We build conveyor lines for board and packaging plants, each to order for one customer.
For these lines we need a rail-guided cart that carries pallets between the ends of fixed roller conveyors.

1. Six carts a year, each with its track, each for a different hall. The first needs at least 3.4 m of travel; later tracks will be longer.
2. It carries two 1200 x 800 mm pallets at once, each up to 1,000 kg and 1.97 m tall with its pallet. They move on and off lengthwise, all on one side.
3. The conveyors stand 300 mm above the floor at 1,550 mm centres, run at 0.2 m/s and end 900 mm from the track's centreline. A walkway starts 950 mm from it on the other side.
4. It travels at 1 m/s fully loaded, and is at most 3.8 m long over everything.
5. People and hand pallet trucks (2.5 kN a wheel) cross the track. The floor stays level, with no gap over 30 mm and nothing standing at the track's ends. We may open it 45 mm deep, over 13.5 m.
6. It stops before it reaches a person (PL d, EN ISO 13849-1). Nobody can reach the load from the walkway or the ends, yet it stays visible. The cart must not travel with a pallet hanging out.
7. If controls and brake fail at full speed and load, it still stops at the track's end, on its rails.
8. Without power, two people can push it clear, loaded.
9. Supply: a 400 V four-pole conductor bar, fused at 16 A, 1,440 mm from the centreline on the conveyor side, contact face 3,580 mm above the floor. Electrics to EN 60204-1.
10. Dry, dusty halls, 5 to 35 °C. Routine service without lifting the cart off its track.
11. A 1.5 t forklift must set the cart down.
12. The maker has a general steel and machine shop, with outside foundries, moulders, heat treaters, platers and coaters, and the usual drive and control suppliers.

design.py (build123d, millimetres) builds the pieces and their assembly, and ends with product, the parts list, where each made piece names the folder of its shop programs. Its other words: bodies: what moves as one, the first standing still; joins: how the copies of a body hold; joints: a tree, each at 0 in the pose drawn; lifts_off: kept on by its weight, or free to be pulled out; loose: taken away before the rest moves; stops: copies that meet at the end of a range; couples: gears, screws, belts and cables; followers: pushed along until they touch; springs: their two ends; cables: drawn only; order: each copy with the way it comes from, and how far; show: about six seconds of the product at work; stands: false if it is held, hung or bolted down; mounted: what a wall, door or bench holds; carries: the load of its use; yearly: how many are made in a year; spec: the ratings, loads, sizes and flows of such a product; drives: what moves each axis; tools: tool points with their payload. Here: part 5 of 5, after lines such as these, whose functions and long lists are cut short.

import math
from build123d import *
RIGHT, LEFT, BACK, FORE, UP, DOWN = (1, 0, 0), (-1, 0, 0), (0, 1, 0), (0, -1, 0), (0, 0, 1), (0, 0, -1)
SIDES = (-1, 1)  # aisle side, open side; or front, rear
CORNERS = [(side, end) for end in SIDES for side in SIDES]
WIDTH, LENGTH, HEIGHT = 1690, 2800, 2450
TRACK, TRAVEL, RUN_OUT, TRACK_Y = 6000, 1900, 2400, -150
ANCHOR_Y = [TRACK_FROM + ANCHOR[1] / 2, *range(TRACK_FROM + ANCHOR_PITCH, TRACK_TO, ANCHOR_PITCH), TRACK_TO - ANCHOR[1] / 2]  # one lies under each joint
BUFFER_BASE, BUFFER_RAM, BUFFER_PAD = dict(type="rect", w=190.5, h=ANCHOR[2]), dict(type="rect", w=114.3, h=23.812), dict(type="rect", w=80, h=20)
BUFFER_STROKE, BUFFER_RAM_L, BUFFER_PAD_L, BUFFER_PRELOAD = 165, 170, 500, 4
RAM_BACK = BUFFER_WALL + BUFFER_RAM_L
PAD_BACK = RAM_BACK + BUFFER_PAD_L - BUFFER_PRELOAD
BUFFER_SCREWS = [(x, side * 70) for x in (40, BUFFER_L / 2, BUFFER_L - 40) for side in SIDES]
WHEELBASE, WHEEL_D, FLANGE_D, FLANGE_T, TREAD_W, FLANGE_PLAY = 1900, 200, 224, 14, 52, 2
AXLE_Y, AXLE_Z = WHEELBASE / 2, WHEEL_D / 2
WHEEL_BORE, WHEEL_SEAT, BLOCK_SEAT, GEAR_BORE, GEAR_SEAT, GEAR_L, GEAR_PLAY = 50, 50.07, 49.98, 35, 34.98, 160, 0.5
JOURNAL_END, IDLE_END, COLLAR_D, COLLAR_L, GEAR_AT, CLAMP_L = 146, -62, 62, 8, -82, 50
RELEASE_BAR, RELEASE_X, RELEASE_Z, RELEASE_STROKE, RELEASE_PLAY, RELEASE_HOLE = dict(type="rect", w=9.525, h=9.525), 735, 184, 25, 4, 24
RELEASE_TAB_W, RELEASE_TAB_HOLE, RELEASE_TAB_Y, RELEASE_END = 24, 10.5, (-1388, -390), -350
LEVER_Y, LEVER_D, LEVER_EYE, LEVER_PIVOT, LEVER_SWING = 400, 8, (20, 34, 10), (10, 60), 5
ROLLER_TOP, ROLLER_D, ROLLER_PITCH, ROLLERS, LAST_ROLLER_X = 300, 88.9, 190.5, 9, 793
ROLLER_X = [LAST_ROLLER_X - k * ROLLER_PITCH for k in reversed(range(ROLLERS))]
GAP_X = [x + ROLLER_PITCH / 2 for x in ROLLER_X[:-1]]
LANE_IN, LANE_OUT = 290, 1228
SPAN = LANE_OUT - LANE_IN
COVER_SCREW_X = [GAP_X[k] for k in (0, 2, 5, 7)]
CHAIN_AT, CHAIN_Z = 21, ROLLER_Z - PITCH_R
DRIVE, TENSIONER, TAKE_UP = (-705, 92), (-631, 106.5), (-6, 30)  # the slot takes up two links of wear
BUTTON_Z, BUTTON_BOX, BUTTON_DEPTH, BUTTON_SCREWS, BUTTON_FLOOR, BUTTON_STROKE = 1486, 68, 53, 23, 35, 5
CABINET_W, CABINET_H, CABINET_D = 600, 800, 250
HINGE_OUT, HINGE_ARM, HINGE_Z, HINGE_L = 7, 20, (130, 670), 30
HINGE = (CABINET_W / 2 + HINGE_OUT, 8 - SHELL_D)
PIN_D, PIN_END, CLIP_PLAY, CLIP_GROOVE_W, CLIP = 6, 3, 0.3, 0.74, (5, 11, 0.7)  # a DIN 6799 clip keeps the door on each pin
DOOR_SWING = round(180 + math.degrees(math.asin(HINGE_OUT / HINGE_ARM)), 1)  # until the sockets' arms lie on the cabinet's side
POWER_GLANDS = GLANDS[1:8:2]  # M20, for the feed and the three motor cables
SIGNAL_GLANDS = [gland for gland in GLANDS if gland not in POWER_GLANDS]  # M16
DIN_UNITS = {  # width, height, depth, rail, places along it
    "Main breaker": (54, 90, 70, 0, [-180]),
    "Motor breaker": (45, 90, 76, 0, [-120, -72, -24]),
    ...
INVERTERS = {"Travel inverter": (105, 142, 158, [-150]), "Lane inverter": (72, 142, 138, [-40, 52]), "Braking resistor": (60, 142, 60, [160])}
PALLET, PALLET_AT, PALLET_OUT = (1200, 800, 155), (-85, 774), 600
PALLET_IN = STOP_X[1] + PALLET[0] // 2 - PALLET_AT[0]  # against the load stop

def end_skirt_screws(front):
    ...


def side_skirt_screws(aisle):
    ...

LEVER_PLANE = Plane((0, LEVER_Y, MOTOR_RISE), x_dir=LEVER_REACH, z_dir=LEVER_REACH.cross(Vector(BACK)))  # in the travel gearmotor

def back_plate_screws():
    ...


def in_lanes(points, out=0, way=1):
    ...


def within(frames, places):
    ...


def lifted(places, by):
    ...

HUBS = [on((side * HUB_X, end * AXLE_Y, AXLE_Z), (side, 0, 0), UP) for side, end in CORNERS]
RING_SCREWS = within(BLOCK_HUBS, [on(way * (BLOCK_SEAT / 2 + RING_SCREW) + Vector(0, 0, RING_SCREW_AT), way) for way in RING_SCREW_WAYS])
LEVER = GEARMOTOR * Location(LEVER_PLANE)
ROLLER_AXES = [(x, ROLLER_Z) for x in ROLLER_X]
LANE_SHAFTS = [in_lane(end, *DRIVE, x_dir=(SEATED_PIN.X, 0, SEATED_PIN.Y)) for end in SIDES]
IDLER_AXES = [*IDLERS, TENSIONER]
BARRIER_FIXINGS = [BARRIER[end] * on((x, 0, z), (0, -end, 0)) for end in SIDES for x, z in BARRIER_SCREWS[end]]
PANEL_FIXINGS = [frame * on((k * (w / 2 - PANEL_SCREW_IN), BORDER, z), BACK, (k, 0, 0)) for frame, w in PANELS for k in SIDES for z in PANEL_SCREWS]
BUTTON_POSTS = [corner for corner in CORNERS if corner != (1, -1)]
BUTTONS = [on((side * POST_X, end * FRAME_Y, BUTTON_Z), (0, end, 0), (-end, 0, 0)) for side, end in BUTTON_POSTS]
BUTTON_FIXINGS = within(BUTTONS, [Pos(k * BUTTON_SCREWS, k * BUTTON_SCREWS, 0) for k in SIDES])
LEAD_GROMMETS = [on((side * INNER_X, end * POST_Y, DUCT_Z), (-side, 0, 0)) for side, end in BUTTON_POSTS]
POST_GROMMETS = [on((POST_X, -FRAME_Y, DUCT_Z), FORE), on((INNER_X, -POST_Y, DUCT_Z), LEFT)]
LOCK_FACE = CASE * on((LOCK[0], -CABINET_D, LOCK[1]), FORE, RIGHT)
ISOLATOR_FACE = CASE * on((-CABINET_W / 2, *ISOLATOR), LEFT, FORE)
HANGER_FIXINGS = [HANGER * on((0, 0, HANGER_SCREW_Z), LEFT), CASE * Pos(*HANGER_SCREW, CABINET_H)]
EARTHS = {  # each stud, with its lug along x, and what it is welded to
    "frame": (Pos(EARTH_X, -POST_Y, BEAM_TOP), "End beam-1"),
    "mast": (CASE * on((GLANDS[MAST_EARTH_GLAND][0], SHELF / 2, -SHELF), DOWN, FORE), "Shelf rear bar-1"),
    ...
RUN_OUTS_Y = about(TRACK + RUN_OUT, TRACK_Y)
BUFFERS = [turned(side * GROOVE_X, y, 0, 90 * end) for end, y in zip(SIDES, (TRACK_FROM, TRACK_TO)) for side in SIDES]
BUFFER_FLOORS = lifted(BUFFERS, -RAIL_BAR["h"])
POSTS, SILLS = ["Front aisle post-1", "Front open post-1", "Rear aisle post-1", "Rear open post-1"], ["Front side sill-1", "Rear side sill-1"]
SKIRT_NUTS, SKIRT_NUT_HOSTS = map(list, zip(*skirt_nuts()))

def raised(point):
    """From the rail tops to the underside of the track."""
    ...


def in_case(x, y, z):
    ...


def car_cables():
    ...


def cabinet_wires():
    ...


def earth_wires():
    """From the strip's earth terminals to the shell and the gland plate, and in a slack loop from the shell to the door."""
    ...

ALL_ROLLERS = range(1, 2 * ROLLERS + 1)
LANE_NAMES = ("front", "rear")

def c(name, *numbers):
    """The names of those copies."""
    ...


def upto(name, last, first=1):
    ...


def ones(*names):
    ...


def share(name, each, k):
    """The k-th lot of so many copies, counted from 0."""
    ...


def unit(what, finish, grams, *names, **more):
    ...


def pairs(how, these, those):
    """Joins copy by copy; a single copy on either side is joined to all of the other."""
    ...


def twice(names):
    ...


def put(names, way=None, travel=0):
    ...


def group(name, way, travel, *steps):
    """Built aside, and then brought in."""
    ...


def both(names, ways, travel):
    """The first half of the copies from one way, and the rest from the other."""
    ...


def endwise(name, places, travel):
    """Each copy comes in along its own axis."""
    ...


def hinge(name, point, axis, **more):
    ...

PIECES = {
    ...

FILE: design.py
    **unit("circuit breaker 400 V 16 A, three poles", "white plastic", 360, "Main breaker"),
    **unit("motor circuit breaker 400 V, set to its inverter's current", "#c9cccb plastic", 280, "Motor breaker"),
    **unit("circuit breaker 400 V 2 A, two poles", "white plastic", 240, "Control breaker", "Brake breaker"),
    **unit("DIN rail power supply 400 V to 24 V 10 A", "aluminium", 1000, "Power supply"),
    **unit("Ethernet switch 24 V 3 W", "#3d4a52 plastic", 200, "Ethernet switch"),
    **unit("contactor 400 V 18 A, coil 24 V, mirror contacts", "dark grey plastic", 490, "Contactor"),
    **unit("contactor 400 V 9 A, coil 24 V, mirror contacts", "dark grey plastic", 480, "Brake contactor"),
    **unit("brake relay 400 V 6 A, coil 24 V, force-guided contacts with a varistor across them", "#2a62a8 plastic", 70, "Brake relay"),
    **unit("two-channel safety controller 24 V 5 W, PL d, with speed monitor for two encoders, feedback inputs and delayed outputs", "#e6c21a plastic", 450, "Safety controller"),
    **unit("PLC 24 V 12 W with encoder input", "#3d4a52 plastic", 600, "PLC"),
    **unit("electronic circuit breaker 24 V, four channels of 2 to 4 A", "#3d4a52 plastic", 160, "Circuit protector"),
    **unit("terminal strip 400 V 24 A with earth terminals", "#a9adaf plastic", 700, "Terminal strip"),
    **unit("frequency inverter 400 V 2.2 kW 5.5 A with safe torque off and brake output", "dark grey plastic", 1600, "Travel inverter"),
    **unit("frequency inverter 400 V 0.37 kW 1.5 A with safe torque off and brake output", "dark grey plastic", 1000, "Lane inverter"),
    **unit("braking resistor 100 ohm 100 W with thermal cut-out", "aluminium", 600, "Braking resistor"),
    **unit("plastic pallet 1200 x 800", "black plastic", 18000, "Pallet", prop=True),
    **unit("pallet carton of corrugated board", "#a8825e paint", 4000, "Carton", prop=True, material="card"),
}

BUTTON_HOSTS = [post for corner, post in zip(CORNERS, POSTS) if corner in BUTTON_POSTS]
PANEL_POSTS = ones("Front aisle post", "Front open post", "Rear open post", "Rear aisle post", "Middle post", "Front aisle post", "Rear aisle post", "Middle post")
JOURNALS = [*upto("Drive journal", 2), *upto("Journal", 2)]
INNER_BEARERS = ones("Front inner bearer", "Rear inner bearer")
DIN_COPIES = [(copy, f"DIN rail-{row + 1}") for name, (*_, row, places) in DIN_UNITS.items() for copy in upto(name, len(places))]
INVERTER_COPIES = [copy for name, (*_, places) in INVERTERS.items() for copy in upto(name, len(places))]
ANCHOR_COPIES, FLAG_COPIES = upto("Rail anchor", 2 * len(ANCHOR_Y)), ones("Slow flag", "End flag")
TRACK_BARS = {  # each copy's side, middle and length
    f"{name}-{k}": (side, y, length)
    for names, middles, length in ((("Rail", "Groove angle"), (TRACK_Y,), TRACK), (("Run-out rail", "Run-out angle"), RUN_OUTS_Y, RUN_OUT))
    for name in names for k, (y, side) in enumerate([(y, side) for y in middles for side in (0, 1)], 1)
}
ALL_BUFFERS, BUFFER_SCREW_COPIES = range(1, len(BUFFERS) + 1), upto("Buffer screw", len(BUFFERS) * len(BUFFER_SCREWS))
BUFFER_BASES, BUFFER_FRAMES, BUFFER_RAMS, BUFFER_PADS, BUFFER_LIDS, BUFFER_HORNS = (c(f"Buffer {name}", *ALL_BUFFERS) for name in ("base", "frame", "ram", "pad", "lid", "horn"))
TRACK_COPIES = [*TRACK_BARS, *ANCHOR_COPIES, *FLAG_COPIES, *BUFFER_BASES, *BUFFER_FRAMES, *BUFFER_PADS, *BUFFER_LIDS, *BUFFER_SCREW_COPIES]
PANEL_RAIL_COPIES = upto("End panel rail", 4) + upto("Side panel rail", 4)
MESHES = upto("End mesh", 2) + upto("Side mesh", 2)
PANEL_STRIPS = upto("End panel strip", 2) + upto("Side panel strip", 2)
END_SCREWS = len(end_skirt_screws(True)), len(end_skirt_screws(True)) + len(end_skirt_screws(False))
SIDE_SCREWS = 2 * len(side_skirt_screws(True)), 2 * len(side_skirt_screws(True) + side_skirt_screws(False))
SWITCHGEAR_SCREWS = sum(map(len, back_plate_screws()))


def earth_copies(name):
    return [f"Earth {piece}-{list(EARTHS).index(name) + 1}" for piece in ("stud", "lug", "nut")]


def roller_body(k):
    return [*c("Roller tube", k), *c("Sprocket boss", k), *c("Plain boss", k, k + 2 * ROLLERS), *c("Roller outer ring", k, k + 2 * ROLLERS)]


def wheel_body(k):
    return [JOURNALS[k - 1], *c("Wheel", k), *c("Wheel key", k), *c("Pillow block ring", k, k + 4), *share("Ring set screw", 2, k - 1), *share("Ring set screw", 2, k + 3)]


MOVING = {
    "drive axle": [*wheel_body(1), *wheel_body(2), *ones("Gearbox key", "Travel hollow shaft", "Line shaft"), *upto("Line shaft key", 2), *upto("Line shaft cap", 2),
                   *upto("Line shaft screw", 4)],
    "idle wheel 1": wheel_body(3),
    "idle wheel 2": [*wheel_body(4), *ones("Encoder hub", "Encoder set screw")],
    "brake release": [*ones("Release rod", "Release knob"), *upto("Release pin", 2)],
    "brake lever": ones("Brake lever"),
    **{f"{lane} lane": [f"{name}-{k}" for name in ("Lane motor shaft", "Drive sprocket", "Sprocket set screw")] for k, lane in enumerate(LANE_NAMES, 1)},
    **{f"roller {k}": roller_body(k) for k in ALL_ROLLERS},
    **{f"idler {k}": [*c("Idler", k), *c("Idler outer ring", k)] for k in range(1, 7)},
    **{f"stop button {k}": c("Stop button", k) for k in (1, 2, 3)},
    "isolator": ones("Isolator shaft", "Isolator knob"),
    "door": [*ones("Door", "Lock", "Lock nut"), *c("Hinge socket", 1, 2), *earth_copies("door")],
    "lock": ones("Lock spindle", "Lock cam", "Cam screw"),
    "load": ones("Pallet", "Carton"),
    **{f"buffer {k}": c("Buffer ram", k) for k in ALL_BUFFERS},
}

JOINS = [
    *[[bar, anchor, "weld"] for bar, (side, middle, length) in TRACK_BARS.items()
      for anchor, y in zip(share("Rail anchor", len(ANCHOR_Y), side), ANCHOR_Y) if abs(y - middle) <= length / 2],
    *pairs("weld", FLAG_COPIES, upto("Rail", 2)),
    # Each buffer's frame is stitched to its base, butt-welded to the rail's end, dressed flush for the lid and grouted in with the rail; polyurethane adhesive keeps the pad's far end centred
    *pairs("weld", BUFFER_FRAMES, BUFFER_BASES), *pairs("weld", BUFFER_FRAMES, upto("Run-out rail", 4)), *pairs("glue", BUFFER_PADS, BUFFER_FRAMES),
    # Frame and cage: MIG fillet welds
    *pairs("weld", POSTS, twice(upto("End beam", 2))), *pairs("weld", POSTS, upto("Side beam", 2)), *pairs("weld", POSTS, twice(upto("End sill", 2))),
    *pairs("weld", POSTS, twice(upto("Top end rail", 2))), *pairs("weld", POSTS, upto("Top side rail", 2)),
    *pairs("weld", twice(upto("Top end rail", 2)), upto("Top side rail", 2)), *pairs("weld", twice(upto("Cross member", 2)), upto("Side beam", 2)),
    *pairs("weld", ones("Middle post"), ones("Side beam", "Top side rail", "Front side sill", "Rear side sill")),
    *pairs("weld", POSTS[::2], SILLS), ["Stub post-1", "Side beam-2", "weld"], *pairs("weld", upto("Stop post", 6), ones("Side beam")),
    *[join for k, sill in enumerate(SILLS) for join in pairs("weld", share("Stop post", 3, k), [sill])],
    *pairs("weld", upto("Bearing pad", 4), upto("Side beam", 2)), *pairs("weld", upto("Sweep bracket", 4), upto("Side beam", 2)),
    *pairs("weld", upto("Switch guard", 4), twice(upto("Side beam", 2))), *pairs("weld", upto("Release tab", 2), ones("End beam", "Cross member")),
    ["Torque lug-1", "End beam-1", "weld"], *pairs("weld", upto("Scanner plate", 2), upto("End beam", 2)), *pairs("weld", BUFFER_HORNS, twice(upto("End beam", 2))),
    *pairs("weld", upto("Nip guard", 2), c("Side beam", 2)), *pairs("weld", upto("Panel tab", 16), twice(PANEL_POSTS)),
    *pairs("weld", ones("Mast pad"), ones("End beam", "Front open post")), ["Mast pad-2", "Top end rail-1", "weld"],
    # Wheels
    *pairs("press", upto("Wheel", 4), JOURNALS), ["Torque arm bush-1", "Torque arm-1", "press"], *pairs("press", upto("Release pin", 2), ones("Release rod")),
    *pairs("clamp", ones("Line shaft"), JOURNALS[:2]), *pairs("clamp", upto("Line shaft cap", 2), JOURNALS[:2]),
    # Rollers and idlers; a fixture centres each boss on the tube's outside while it is welded
    *pairs("weld", upto("Drive plate", 2), INNER_BEARERS), *pairs("weld", upto("Idler pad", 4), twice(INNER_BEARERS)), *pairs("weld", upto("Guide ledge", 2), INNER_BEARERS),
    *pairs("weld", upto("Plain boss", 4 * ROLLERS), c("Roller tube", *ALL_ROLLERS)), *pairs("press", c("Sprocket boss", *ALL_ROLLERS), c("Plain boss", *ALL_ROLLERS)),
    *pairs("press", upto("Roller outer ring", 4 * ROLLERS), upto("Plain boss", 4 * ROLLERS)), *pairs("press", upto("Idler outer ring", 6), upto("Idler", 6)),
    # Deck, skirts and panels
    *pairs("weld", upto("Cover rib", len(GAP_X)), ones("Centre cover")), *pairs("glue", upto("Cover grip strip", len(GAP_X)), ones("Centre cover")),
    *pairs("glue", upto("Long grip strip", 12), upto("Infill plate", 12)), *pairs("glue", upto("Short grip strip", 4), upto("Slotted plate", 4)),
    *pairs("glue", upto("Reflector", 2), ones("Front skirt", "Rear skirt")),
    *[join for k in range(4) for join in pairs("weld", twice(share("Panel stile", 2, k)), PANEL_RAIL_COPIES[2 * k:2 * k + 2])],
    *pairs("weld", PANEL_RAIL_COPIES + upto("Panel stile", 8), twice(MESHES)), *pairs("weld", upto("Panel lug", 16), twice(upto("Panel stile", 8))),
    *pairs("weld", PANEL_STRIPS, PANEL_RAIL_COPIES[::2]),
    # Guards
    *[join for k in (0, 1) for foot in share("Guard foot", 2, k) for join in pairs("weld", [foot], share("Guard hoop", 4, k))],
    *[join for k in (0, 1) for join in pairs("weld", c("Guard nose", k + 1), share("Guard hoop", 4, k)[1:])],
    *[join for k in (0, 1) for join in pairs("weld", twice(share("Guard strut", 2, k)), share("Guard hoop", 4, k)[:2])],
    # Mast and cabinet
    *pairs("weld", ones("Mast"), [*upto("Mast flange", 2), *upto("Gusset", 2), *upto("Shelf rear bar", 2)]), *pairs("weld", ones("Boom"), upto("Gusset", 2)),
    *pairs("weld", twice(ones("Shelf front bar", "Shelf rear bar")), ones("Shelf left bar", "Shelf right bar")),
    *pairs("weld", twice(upto("Shelf rear bar", 2)), ones("Shelf left upright", "Shelf right upright")),
    *pairs("weld", ones("Cabinet shell"), [*ones("Cabinet roof", "Cabinet floor"), *upto("Hinge pin", 2)]), *pairs("weld", ones("Door"), upto("Hinge socket", 2)),
    *pairs("press", ones("Cabinet shell"), upto("Standoff", 4)), *pairs("snap", ones("Filter fan", "Outlet filter"), ones("Cabinet shell")),
    *pairs("snap", upto("Hinge clip", 2), upto("Hinge pin", 2)),
    ["Door gasket-1", "Cabinet shell-1", "glue"], ["Isolator knob-1", "Isolator shaft-1", "press"], *[[copy, rail, "snap"] for copy, rail in DIN_COPIES],
    *pairs("glue", upto("Filter gasket", 2), ones("Filter fan", "Outlet filter")), ["Mast cap-1", "Mast-1", "press"], *pairs("press", upto("Boom cap", 2), ones("Boom")),
    # Rivet nuts are set with a pulling tool, which folds a bulge out behind the wall
    *pairs("crimp", upto("Barrier rivet nut", 4), twice(POSTS[1::2])), *pairs("crimp", upto("Skirt rivet nut", len(SKIRT_NUTS)), SKIRT_NUT_HOSTS),
    *pairs("crimp", upto("Button rivet nut", 6), twice(BUTTON_HOSTS)), *pairs("crimp", upto("Bearer rivet nut", 8), twice(twice(upto("Side beam", 2)))),
    *pairs("crimp", upto("Boom rivet nut", 4), ones("Boom")), *pairs("crimp", upto("Elbow rivet nut", 2), ones("Mast")), *pairs("crimp", upto("Hanger rivet nut", 2), ones("Mast", "Cabinet roof")),
    *pairs("crimp", upto("Shelf rivet nut", 4), twice(ones("Shelf left bar", "Shelf right bar"))), *pairs("crimp", upto("Switchgear rivet nut", SWITCHGEAR_SCREWS), ones("Back plate")),
    # Grommets and earth studs
    *pairs("snap", upto("Lead grommet", 3), BUTTON_HOSTS), *pairs("snap", upto("Post grommet", 2), ones("Front open post")), *pairs("snap", ones("Mast grommet", "Oval grommet"), ones("Mast")),
    *[[earth_copies(name)[0], host, "weld"] for name, (_, host) in EARTHS.items()],
    ["Carton-1", "Pallet-1", "rests"],
]


def earth_steps(name, *way_out):
    return [{"put": [copy], "path": [list(Plane(EARTHS[name][0]).z_dir * 40), *way_out]} for copy in earth_copies(name)]

def frame_steps():
    return [
        put(ones("End beam")), *both(POSTS[:2], (LEFT, RIGHT), 100), put(upto("Side beam", 2), BACK, 100), put(upto("Cross member", 2), UP, 150),
        put(POSTS[2:], BACK, 100), put(c("End beam", 2), BACK, 100), put(ones("Middle post", "Stub post"), UP, 100),
        *both(upto("End sill", 2), (FORE, BACK), 100), put(SILLS, LEFT, 60), put(upto("Stop post", 6), RIGHT, 50), put(upto("Bearing pad", 4), UP, 50),
        put(upto("Sweep bracket", 4), DOWN, 120), put(ones("Torque lug"), DOWN, 120), put(upto("Top end rail", 2), UP, 100), put(upto("Top side rail", 2), UP, 100),
        put(upto("Switch guard", 4), DOWN, 80), put(BUFFER_HORNS, DOWN, 150), put(upto("Release tab", 2), UP, 20), put(upto("Nip guard", 2), RIGHT, 30), *endwise("Panel tab", PANEL_FIXINGS, 20),
        put(upto("Mast pad", 2), FORE, 50), *both(upto("Scanner plate", 2), (FORE, BACK), 50), *earth_steps("frame"),
        *endwise("Skirt rivet nut", SKIRT_NUTS, 15), *endwise("Button rivet nut", BUTTON_FIXINGS, 15), *endwise("Barrier rivet nut", BARRIER_FIXINGS, 15), put(upto("Bearer rivet nut", 8), UP, 25),
        *endwise("Lead grommet", LEAD_GROMMETS, 15), *endwise("Post grommet", POST_GROMMETS, 15),
    ]


def wheel_steps(k):
    """A wheel on its journal, between its two pillow blocks."""
    out, back = (LEFT, RIGHT) if k % 2 else (RIGHT, LEFT)
    return [
        put([JOURNALS[k - 1]]), put(c("Wheel key", k), UP, 30), put(c("Wheel", k), out, 160),
        *[put(c("Pillow block", n) + c("Pillow block ring", n), way, travel) for n, way, travel in ((k, out, 80), (k + 4, back, 290))],
        *[put(c("Ring set screw", n + 1), tuple(Plane(RING_SCREWS[n]).z_dir), 15) for n in (2 * k - 2, 2 * k - 1, 2 * k + 6, 2 * k + 7)],
    ]


def travel_drive_steps():
    """The gearmotor comes down between the side beams and slides onto its journal, with the wheels in place."""
    gearmotor = [put(ones("Travel gearmotor", "Travel hollow shaft", "Brake lever")), *group("torque arm", LEFT, 40, put(ones("Torque arm")), put(ones("Torque arm bush"), LEFT, 30)),
                 put(upto("Torque arm screw", 4), LEFT, 30)]
    return [
        put([*ones("Gearbox key"), *upto("Line shaft key", 2)], UP, 30),
        {"group": "travel drive", "steps": gearmotor}, {"put": ["@travel drive"], "path": [[-GEAR_L - CLAMP_L - 5, 0, 0], [0, 0, 300]]},
        put(ones("Torque arm bolt"), LEFT, 60), put(ones("Torque arm nut"), RIGHT, 30),
        put(ones("Line shaft"), DOWN, 130), put(upto("Line shaft cap", 2), UP, 50), put(upto("Line shaft screw", 4), UP, 50),
    ]


def roller_steps(k, out, back):
    drive, plain = ([f"Roller {ring} ring-{n}" for ring in ("inner", "outer")] for n in (k, k + 2 * ROLLERS))
    return [
        put(c("Roller tube", k)), put(c("Plain boss", k), back, 40), put(c("Plain boss", k + 2 * ROLLERS), out, 40),
        put(c("Roller shaft", k), out, SPAN + 10), put(c("Support washer", k), back, 80), put(drive, back, 80), put(plain, out, 50),
        put(c("Sprocket boss", k), back, 60), put(c("Long spacer", k), back, 60), put(c("Short spacer", k), out, 25),
    ]


def lane_steps(k):
    """Built on a bench. k: 0 the front lane, 1 the rear one."""
    name, n, (out, back) = LANE_NAMES[k].capitalize(), k + 1, (FORE, BACK) if k == 0 else (BACK, FORE)
    idlers, rollers = range(3 * k + 1, 3 * k + 4), ALL_ROLLERS[k * ROLLERS:(k + 1) * ROLLERS]
    return [
        put(ones(f"{name} inner bearer")), put(c("Drive plate", n), out, 80), put(share("Idler pad", 2, k), back, 60), put(c("Guide ledge", n), out, 80),
        put(share("Chain guide", 3, k), out, 80), put(share("Guide sleeve", 6, k), out, 45), put(share("Guide screw", 6, k), out, 45),
        put(share("Idler spacer", 2, k) + c("Tensioner spacer", n), out, 80),
        *[step for i in idlers for step in group(f"idler wheel {i}", out, 80, put(c("Idler", i)), put(c("Idler inner ring", i) + c("Idler outer ring", i), out, 20))],
        put(c("Tension block", n), back, 40), put(share("Idler bolt", 2, k) + c("Tensioner screw", n), out, 60), put(c("Draw screw", n), UP, 60),
        put(c("Lane gearmotor", n) + c("Lane motor shaft", n), back, 80), put(share("Lane motor screw", 4, k), out, 30), put(c("Drive sprocket", n), out, 40),
        put(c("Sprocket set screw", n), tuple(Plane(LANE_SHAFTS[k]).y_dir), 12),
        {"put": c("Chain", n), "in_place": "wound"},  # it is laid on open, and closed with a connecting link
        *[step for r in rollers for step in group(f"built roller {r}", UP, 120, *roller_steps(r, out, back))],
        put(c("Roller screw", *rollers), back, 35),
        *group(f"{name} outer side", out, 90, put(ones(f"{name} outer bearer")), put(share("Photocell", 2, k), back, 30), put(share("Photocell screw", 4, k), back, 15)),
        put(c("Roller screw", *[r + 2 * ROLLERS for r in rollers]), out, 35),
    ]


def panel_steps(k, out):
    """out: the way that the panel faces."""
    inward, stiles, rails = tuple(-v for v in out), share("Panel stile", 2, k), PANEL_RAIL_COPIES[2 * k:2 * k + 2]
    return [
        *group(f"panel {k + 1}", out, 100, put(rails[:1]), put(stiles, out, 80), put(rails[1:], UP, 80), put([MESHES[k]], inward, 80), put(share("Panel lug", 4, k), inward, 20),
               put([PANEL_STRIPS[k]], DOWN, 30)),
        put(share("Panel screw", 4, k), inward, 25),
    ]


def scanner_steps(k, out):
    hoops = share("Guard hoop", 4, k)
    return [
        put(c("Scanner gland", k + 1), out, 20), put([f"{name}-{k + 1}" for name in ("Scanner", "Scanner window", "Scanner mount")], out, 60), put(share("Scanner screw", 4, k), out, 15),
        *group(f"guard {k + 1}", out, 200, put(hoops[:1]), put(share("Guard foot", 2, k), tuple(-v for v in out), 30), put(share("Guard strut", 2, k), UP, 30),
               put(hoops[1:], out, 60), put(c("Guard nose", k + 1), out, 30)),
        put(share("Guard washer", 4, k), out, 10), put(share("Guard bolt", 4, k), out, 20),
    ]


def mast_steps():
    return [
        put(ones("Mast")), put(upto("Mast flange", 2), BACK, 30), *both(upto("Gusset", 2), (FORE, BACK), 30), put(ones("Boom"), UP, 80),
        *group("shelf", LEFT, 50, put(ones("Shelf rear bar")), put(ones("Shelf left bar", "Shelf right bar"), UP, 60), put(ones("Shelf front bar"), FORE, 60),
               put(ones("Shelf left upright", "Shelf right upright"), UP, 60), put(c("Shelf rear bar", 2), UP, 60)),
        *earth_steps("mast"), put(ones("Hanger rivet nut"), LEFT, 20), put(upto("Shelf rivet nut", 4), UP, 20), *both(upto("Boom rivet nut", 4), (UP, DOWN), 20),
        put(upto("Elbow rivet nut", 2), FORE, 15), put(ones("Mast grommet"), BACK, 15), put(ones("Oval grommet"), LEFT, 15),
        put(ones("Collector fork"), UP, 30), put(c("Fork screw", 1, 2), UP, 20),
        put(ones("Collector carrier", "Collector trolley"), UP, 80), *both(upto("Collector screw", 4), (FORE, BACK), 20),
        put(ones("Mast cap"), UP, 30), *both(upto("Boom cap", 2), (LEFT, RIGHT), 30),
        put(ones("Radio box"), DOWN, 30), put(upto("Radio screw", 2), DOWN, 15), put(ones("Conduit elbow"), FORE, 30), put(upto("Elbow screw", 2), FORE, 20),
    ]


def cabinet_steps():
    switchgear = [
        put(ones("Back plate")), put(upto("Switchgear rivet nut", SWITCHGEAR_SCREWS), FORE, 15),
        put([*upto("DIN rail", 3), *upto("Trunking", 2), *INVERTER_COPIES], FORE, 30), put(upto("Switchgear screw", SWITCHGEAR_SCREWS), FORE, 15),
        put([copy for copy, _ in DIN_COPIES], FORE, 20),
    ]
    door = [
        put(ones("Door")), put(upto("Hinge socket", 2), RIGHT, 20), *earth_steps("door"), put(ones("Lock", "Lock spindle"), FORE, 40),
        put(ones("Lock nut"), BACK, 30), put(ones("Lock cam"), BACK, 20), put(ones("Cam screw"), BACK, 15),
    ]
    return [
        *group("enclosure", FORE, 350, put(ones("Cabinet shell")), put(ones("Cabinet floor"), DOWN, 40), put(ones("Cabinet roof"), UP, 40),
               put(upto("Hinge pin", 2), RIGHT, 20), put(upto("Standoff", 4), BACK, 25), *earth_steps("shell", [0, -150, 0]), *earth_steps("strap", [0, -150, 0]),
               put(c("Hanger rivet nut", 2), UP, 20)),
        *[{"put": share(name, 2, k), "path": [[0, 0, 60], [-40 * side, 0, 0], [0, -CABINET_D, 0]]} for name in ("Cabinet washer", "Cabinet screw") for k, side in enumerate(SIDES)],
        put(ones("Cabinet hanger"), UP, 30), *endwise("Hanger washer", HANGER_FIXINGS, 10), *endwise("Hanger screw", HANGER_FIXINGS, 25),
        *group("gland plate", DOWN, 70, put(ones("Gland plate")), *earth_steps("gland plate"),
               put([*upto("Cabinet gland", len(SIGNAL_GLANDS)), *upto("Power gland", len(POWER_GLANDS)), "Horn-1"], DOWN, 20)),
        put(upto("Gland plate screw", 4), UP, 15),
        *group("switchgear", FORE, 320, *switchgear), put(upto("Back plate screw", 4), FORE, 20),
        {"put": ones("Isolator", "Isolator shaft"), "path": [[60, 0, 0], [0, -150, 0]]}, put(ones("Isolator plate"), LEFT, 30), put(upto("Isolator screw", 2), LEFT, 25), put(ones("Isolator knob"), LEFT, 20),
        *group("fan", LEFT, 80, put(ones("Filter fan")), put(c("Filter gasket", 1), RIGHT, 80)),
        *group("outlet", RIGHT, 40, put(ones("Outlet filter")), put(c("Filter gasket", 2), LEFT, 40)),
        put(ones("Door gasket"), FORE, 30), {"group": "hung door", "steps": door},
        {"put": ["@hung door"], "path": [[0, 0, HINGE_L + PIN_END + 2], [15, 0, 0], [0, -100, 0]]},  # it is dropped onto its pins while it stands open
        put(upto("Hinge clip", 2), RIGHT, 15),
    ]


LANE_WAY = [[0, 0, 100], [40, 0, 0], [0, 0, 160], [WIDTH + 100, 0, 0]]  # up past the panel tabs, and out over the nip guard
CAR_STEPS = [
    *frame_steps(),
    *[step for k in range(1, 5) for step in group(f"wheel block {k}", DOWN, 250, *wheel_steps(k))],
    put(upto("Block washer", 16), DOWN, 150), put(upto("Block bolt", 16), DOWN, 150), *travel_drive_steps(),
    put(ones("Wheel encoder", "Encoder hub"), LEFT, 60), put(ones("Tether screw"), LEFT, 15), put(ones("Encoder set screw"), DOWN, 15),
    put(upto("Rail sweep", 4), DOWN, 130), *both(upto("Sweep screw", 8), (FORE, BACK), 25),
    put(upto("Cable tray", 4), DOWN, 100), put(upto("Tray ear screw", 8), DOWN, 40), *both(upto("Tray tab screw", 4), (BACK, FORE), 15),
    *both(upto("Track switch", 2), (RIGHT, LEFT), 30), *both(upto("Sensor screw", 4), (RIGHT, LEFT), 50), put(ones("Sensor box"), BACK, 30), put(c("Sensor screw", 5, 6), BACK, 50),
    put(upto("Return runner", 4), UP, 50), *both(upto("Runner sleeve", 8), (BACK, FORE), 55), *both(upto("Runner screw", 8), (BACK, FORE), 55),
    *[step for k, lane in enumerate(LANE_NAMES) for step in ({"group": f"{lane} conveyor", "steps": lane_steps(k)}, {"put": [f"@{lane} conveyor"], "path": LANE_WAY})],
    put(upto("Bearer washer", 8), UP, 150), put(upto("Bearer screw", 8), UP, 150),
    put(ones("Release rod"), FORE, RELEASE_END - RELEASE_TAB_Y[0] + 20), put(upto("Release pin", 2), LEFT, 25), put(ones("Release knob"), FORE, 15), *panel_steps(0, FORE),
    *both(ones("Light barrier", "Barrier reflector"), (BACK, FORE), 20), *both(upto("Barrier screw", 4), (BACK, FORE), 25),
    *group("mast", FORE, 100, *mast_steps()), put(upto("Mast washer", 4), FORE, 10), put(upto("Mast screw", 4), FORE, 30),
    *cabinet_steps(), *scanner_steps(0, FORE), *scanner_steps(1, BACK),
    put(upto("Infill plate", 12) + upto("Slotted plate", 4), UP, 60), *group("cover", UP, 60, put(ones("Centre cover")), put(upto("Cover rib", len(GAP_X)), DOWN, 30)),
    put(upto("Deck screw", 4 * len(GAP_X) + 2 * len(COVER_SCREW_X)), UP, 15),
    put(upto("Long grip strip", 12) + upto("Short grip strip", 4) + upto("Cover grip strip", len(GAP_X)), UP, 20),
    put(upto("Load stop", 2), UP, 50), put(upto("Load stop screw", 6), UP, 20),
    *panel_steps(1, BACK), *panel_steps(2, LEFT), *panel_steps(3, LEFT),
    *[step for k, (_, end) in enumerate(BUTTON_POSTS) for step in (put(c("Stop button box", k + 1) + c("Stop button", k + 1), (0, end, 0), 30), put(share("Button screw", 2, k), (0, end, 0), 65))],
    put(ones("Front skirt"), FORE, 300), put(upto("End skirt screw", END_SCREWS[0]), FORE, 15), put(ones("Rear skirt"), BACK, 300), put(upto("End skirt screw", END_SCREWS[1], END_SCREWS[0] + 1), BACK, 15),
    *[put([skirt], way, 30) for name, way in (("Aisle skirt", LEFT), ("Open side skirt", RIGHT)) for skirt in upto(name, 2)],
    put(upto("Side skirt screw", SIDE_SCREWS[0]), LEFT, 15), put(upto("Side skirt screw", SIDE_SCREWS[1], SIDE_SCREWS[0] + 1), RIGHT, 15),
    *both(upto("Reflector", 2), (FORE, BACK), 20),
]


def pad_seat(k, along):
    """On the axis of a buffer's pad, so far from the rail's end."""
    return raised((BUFFER_FLOORS[k - 1] * Pos(along, 0, BUFFER_PAD["h"] / 2)).position)


def copies_in(steps):
    return [name for step in steps for name in (copies_in(step["steps"]) if "steps" in step else step["put"]) if name[0] != "@"]


PER_DEGREE, ROLLER_PER_DEGREE = math.pi * WHEEL_D / 360, math.pi * ROLLER_D / 360  # mm
SHOW_RUN = 1000

product = {
    "name": "Rail-guided pallet transfer car",
    "yearly": 6,
    "pieces": PIECES,
    "bodies": {"track": TRACK_COPIES, "car": [name for name in copies_in(CAR_STEPS) if not any(name in body for body in MOVING.values())], **MOVING},
    "joins": JOINS,
    "joints": [
        {"name": "travel", "type": "slide", "on": "track", "moves": "car", "at": raised((0, 0, 0)), "axis": list(BACK), "range": [TRACK_Y - TRAVEL, TRACK_Y + TRAVEL], "lifts_off": True},
        hinge("drive axle", (0, -AXLE_Y, AXLE_Z), LEFT), *[hinge(f"idle wheel {k}", place.position, LEFT) for k, place in enumerate(HUBS[2:], 1)],
        *[hinge(f"{lane} lane", (DRIVE[0], end * LANE_IN, DRIVE[1]), BACK) for lane, end in zip(LANE_NAMES, SIDES)],
        *[hinge(f"roller {k}", place.position, BACK) for k, place in enumerate(in_lanes(ROLLER_AXES, SPAN / 2), 1)],
        *[hinge(f"idler {k}", place.position, BACK) for k, place in enumerate(in_lanes(IDLER_AXES, CHAIN_AT), 1)],
        {**hinge("brake release", (RELEASE_X, RELEASE_TAB_Y[0], RELEASE_Z), FORE, range=[0, RELEASE_STROKE], holds_by="hand"), "type": "slide"},
        hinge("brake lever", LEVER.position, [round(-v, 6) + 0 for v in LEVER_PLANE.z_dir], range=[0, LEVER_SWING], holds_by=ones("Travel gearmotor", "Brake lever")),
        hinge("door", in_case(*HINGE, HINGE_Z[0]), UP, range=[0, DOOR_SWING], after={"lock": 90}, holds_by="hand"),
        {**hinge("lock", LOCK_FACE.position, BACK, range=[0, 90], holds_by=ones("Lock", "Lock spindle")), "on": "door"},
        hinge("isolator", ISOLATOR_FACE.position, RIGHT, range=[0, 90], holds_by=ones("Isolator", "Isolator shaft")),
        *[{**hinge(f"stop button {k}", place.position, -Plane(place).z_dir, range=[0, BUTTON_STROKE], holds_by=c("Stop button box", k) + c("Stop button", k)), "type": "slide"}
          for k, place in enumerate(lifted(BUTTONS, BUTTON_DEPTH), 1)],
        {"name": "load", "type": "slide", "on": "car", "moves": "load", "at": raised((*PALLET_AT, ROLLER_TOP)), "axis": list(RIGHT), "range": [PALLET_IN, PALLET_OUT], "loose": True},
        # The horns meet the rams only if the car overruns its travel and the run-out; each pad presses its ram home again
        *[{**hinge(f"buffer {k}", place.position, (0, end, 0), range=[0, BUFFER_STROKE], holds_by=c("Buffer pad", k) + c("Buffer ram", k)), "type": "slide", "on": "track"}
          for k, place, (_, end) in zip(ALL_BUFFERS, within(BUFFER_FLOORS, [Pos(RAM_BACK, 0, BUFFER_RAM["h"] / 2)]), CORNERS)],
    ],
    "stops": [
        {"joint": "door", "at": DOOR_SWING, "between": ones("Hinge socket", "Cabinet shell")},
        {"joint": "load", "at": PALLET_IN, "between": ["Pallet-1", "Load stop-2"]},
        {"joint": "brake release", "at": 0, "between": ones("Release knob", "Release tab")},
        {"joint": "brake release", "at": RELEASE_STROKE, "between": ["Release pin-2", "Release tab-2"]},
        *[{"joint": f"buffer {k}", "at": at, "between": c("Buffer ram", k) + c("Buffer frame", k)} for k in ALL_BUFFERS for at in (0, BUFFER_STROKE)],
    ],
    "springs": [{"copy": f"Buffer pad-{k}", "from": ["track", pad_seat(k, PAD_BACK)], "to": [f"buffer {k}", pad_seat(k, RAM_BACK)]} for k in ALL_BUFFERS],
    "followers": [{"joint": "brake lever", "between": ones("Brake lever", "Release pin"), "toward": -1}],
    "couples": [
        {"follows": "travel", "drive": "drive axle", "ratio": round(PER_DEGREE, 4), "between": ["Rail-2", "Wheel-2"], "friction": True},
        *[{"follows": f"idle wheel {k}", "drive": "travel", "ratio": round(1 / PER_DEGREE, 5), "between": [f"Wheel-{k + 2}", f"Rail-{k}"], "friction": True} for k in (1, 2)],
        # The chain is not crossed: the roller sprockets and the tensioner lie outside its loop, so they turn against the drive sprocket
        *[{"follows": f"roller {k}", "drive": f"{lane} lane", "between": [f"Sprocket boss-{k}", f"Drive sprocket-{n}"], "belt": f"Chain-{n}", "crossed": True}
          for n, lane in enumerate(LANE_NAMES, 1) for k in ALL_ROLLERS[(n - 1) * ROLLERS:n * ROLLERS]],
        *[{"follows": f"idler {k}", "drive": f"{lane} lane", "between": [f"Idler-{k}", f"Drive sprocket-{n}"], "belt": f"Chain-{n}", "crossed": k % 3 == 0}
          for n, lane in enumerate(LANE_NAMES, 1) for k in range(3 * n - 2, 3 * n + 1)],
    ],
    "drives": [
        # 2.2 kW at 1440 rpm is 14.6 N m; 15:1 at 95% gives 208 N m at 96 rpm, or 1.0 m/s
        # The inverter ramps up and down at 0.3 m/s2; the brake closes on a moving car only after a fault, and may then skid the wheels
        {"joint": "drive axle", "by": ones("Travel gearmotor", "Travel hollow shaft"), "rated": 208, "peak": 310, "speed": 573, "brake": True},
        # 0.37 kW at 1400 rpm is 2.5 N m; 32.5:1 at 62% gives 50 N m at 43 rpm, or 0.2 m/s on the rollers
        # The brake gives 65 N m; an idler bears 5.7 kN at the peak, and 9.9 kN if a pallet slides
        *[{"joint": f"{lane} lane", "by": c("Lane gearmotor", n) + c("Lane motor shaft", n), "rated": 50, "peak": 75, "speed": 258, "brake": True} for n, lane in enumerate(LANE_NAMES, 1)],
    ],
    "tools": [{"on": f"Roller shaft-{k * ROLLERS + 5}", "at": raised((ROLLER_X[4], end * PALLET_AT[1], ROLLER_TOP)), "payload_kg": 1000} for k, end in enumerate(SIDES)],
    "carries": [{"on": upto("Roller tube", k * ROLLERS + 7, k * ROLLERS + 2), "newtons": 9810} for k in (0, 1)],
    # Supply rails
    #   400 V 3~ 50 Hz, 9 A (14 A peak): the hall's conductor bar (not drawn) > collector > 4G2.5 down the mast > the isolator's shrouded terminals > main breaker
    #   400 V drive rail, 8 A: main breaker > two contactors in series > a motor breaker for each inverter
    #   400 V brake rail, 0.5 A: the same contactors > brake breaker > brake contactor > the contacts of the three brake relays
    #   24 V, 10 A: control breaker > power supply > circuit protector > PLC; safety controller; Ethernet switch and radio; sensors, fan and horn
    # Loads and inputs
    #   travel motor, 4.8 A: travel inverter with braking resistor, screened 4G1.5 + 2 x 0.75 in the power tray; its brake's rectifier: brake relay 1, same cable
    #   lane motors, 1.1 A each: a lane inverter each, screened 4G1 + 2 x 0.75 in the power tray; their brakes' rectifiers: brake relays 2 and 3, same cables
    #   each brake relay's coil: its inverter's brake output, fed by the safety controller; a brake lifts only while its motor has torque, and holds at every stop
    #   the coils of the three contactors: outputs of the safety controller, which reads their mirror contacts and those of the brake relays at every stop
    #   motor encoder, and wheel encoder on an idle wheel: PLC counters and the safety controller's speed monitor, each 8 x 0.25 screened in the signal tray
    #   light barrier: a lead through the post and the mast to the PLC; the car travels only while the beam along its open edge is free
    #   two scanners, three stop buttons and two track switches: two channels each to the safety controller, which has a bus lead to the PLC
    #   radio box: Ethernet with power, inside the mast; fan and horn: from the terminal strip
    # Stops
    #   a track switch that sees no flag asks for its stop, so one that is blind, bent or cut off fails safe; the flags' ends are checked against the wheel encoder's count
    #   a scanner's warning field, or no slow flag: the PLC ramps down to 0.2 m/s, and the safety controller watches the ramp on the wheel encoder
    #   a protective field, 3.4 m at full speed: the inverters ramp to rest in 1.7 m; then the safety controller takes their torque off (STO) and opens the brake contactor
    #   a stop button: the same, and both main contactors open
    #   no end flag, a ramp missed by 0.1 m/s, encoders that differ (a skid), an inverter's fault or a contact that stays shut: STO at once, and all three contactors open
    #   the brake alone then stops the loaded car on the run-out, short of the buffers
    #   if switches, controller or brake fail, the two buffers in the floor at that end stop it from full speed, with all wheels on the rails
    #   without power, the knob beside the mast lifts the travel brake for as long as it is pulled, whatever stands on the deck
    # Earth: from the collector's fourth pole over the isolator's earth terminal to the strip's, which grip the back plate's rail; 6 mm2 to a stud each on frame, mast, shell, door and gland plate
    "cables": car_cables() + cabinet_wires() + earth_wires(),
    # The welds between steel pieces come before their paint, and rivet nuts, lugs and grommets after it.
    "order": [
        put(ANCHOR_COPIES), put(upto("Rail", 2) + upto("Groove angle", 2), UP, 60), put(upto("Run-out rail", 4) + upto("Run-out angle", 4), UP, 60), put(FLAG_COPIES, UP, 30),
        *[put(copies, UP, 60) for copies in (BUFFER_BASES, BUFFER_FRAMES, BUFFER_RAMS, BUFFER_PADS, BUFFER_LIDS, BUFFER_SCREW_COPIES)],
        *group("transfer car", UP, 200, *CAR_STEPS),
        *group("loaded pallet", RIGHT, WIDTH, put(ones("Pallet")), put(ones("Carton"), UP, 50)),
    ],
    "show": [
        {"move": {"drive axle": round(-SHOW_RUN / PER_DEGREE)}, "seconds": 1.5},
        {"move": {"rear lane": round(-PALLET_OUT / ROLLER_PER_DEGREE), "front lane": round(-PALLET_OUT / ROLLER_PER_DEGREE), "load": PALLET_OUT}, "seconds": 1.5},
        {"move": {"rear lane": 0, "front lane": 0, "load": 0}, "seconds": 1.5},
        {"move": {"drive axle": round(SHOW_RUN / PER_DEGREE)}, "seconds": 2.5},
    ],
    "stands": False,
    "mounted": ANCHOR_COPIES,
    "spec": {"grams": 1200000 + 441000, "volts": 400, "watts": 3800},
}
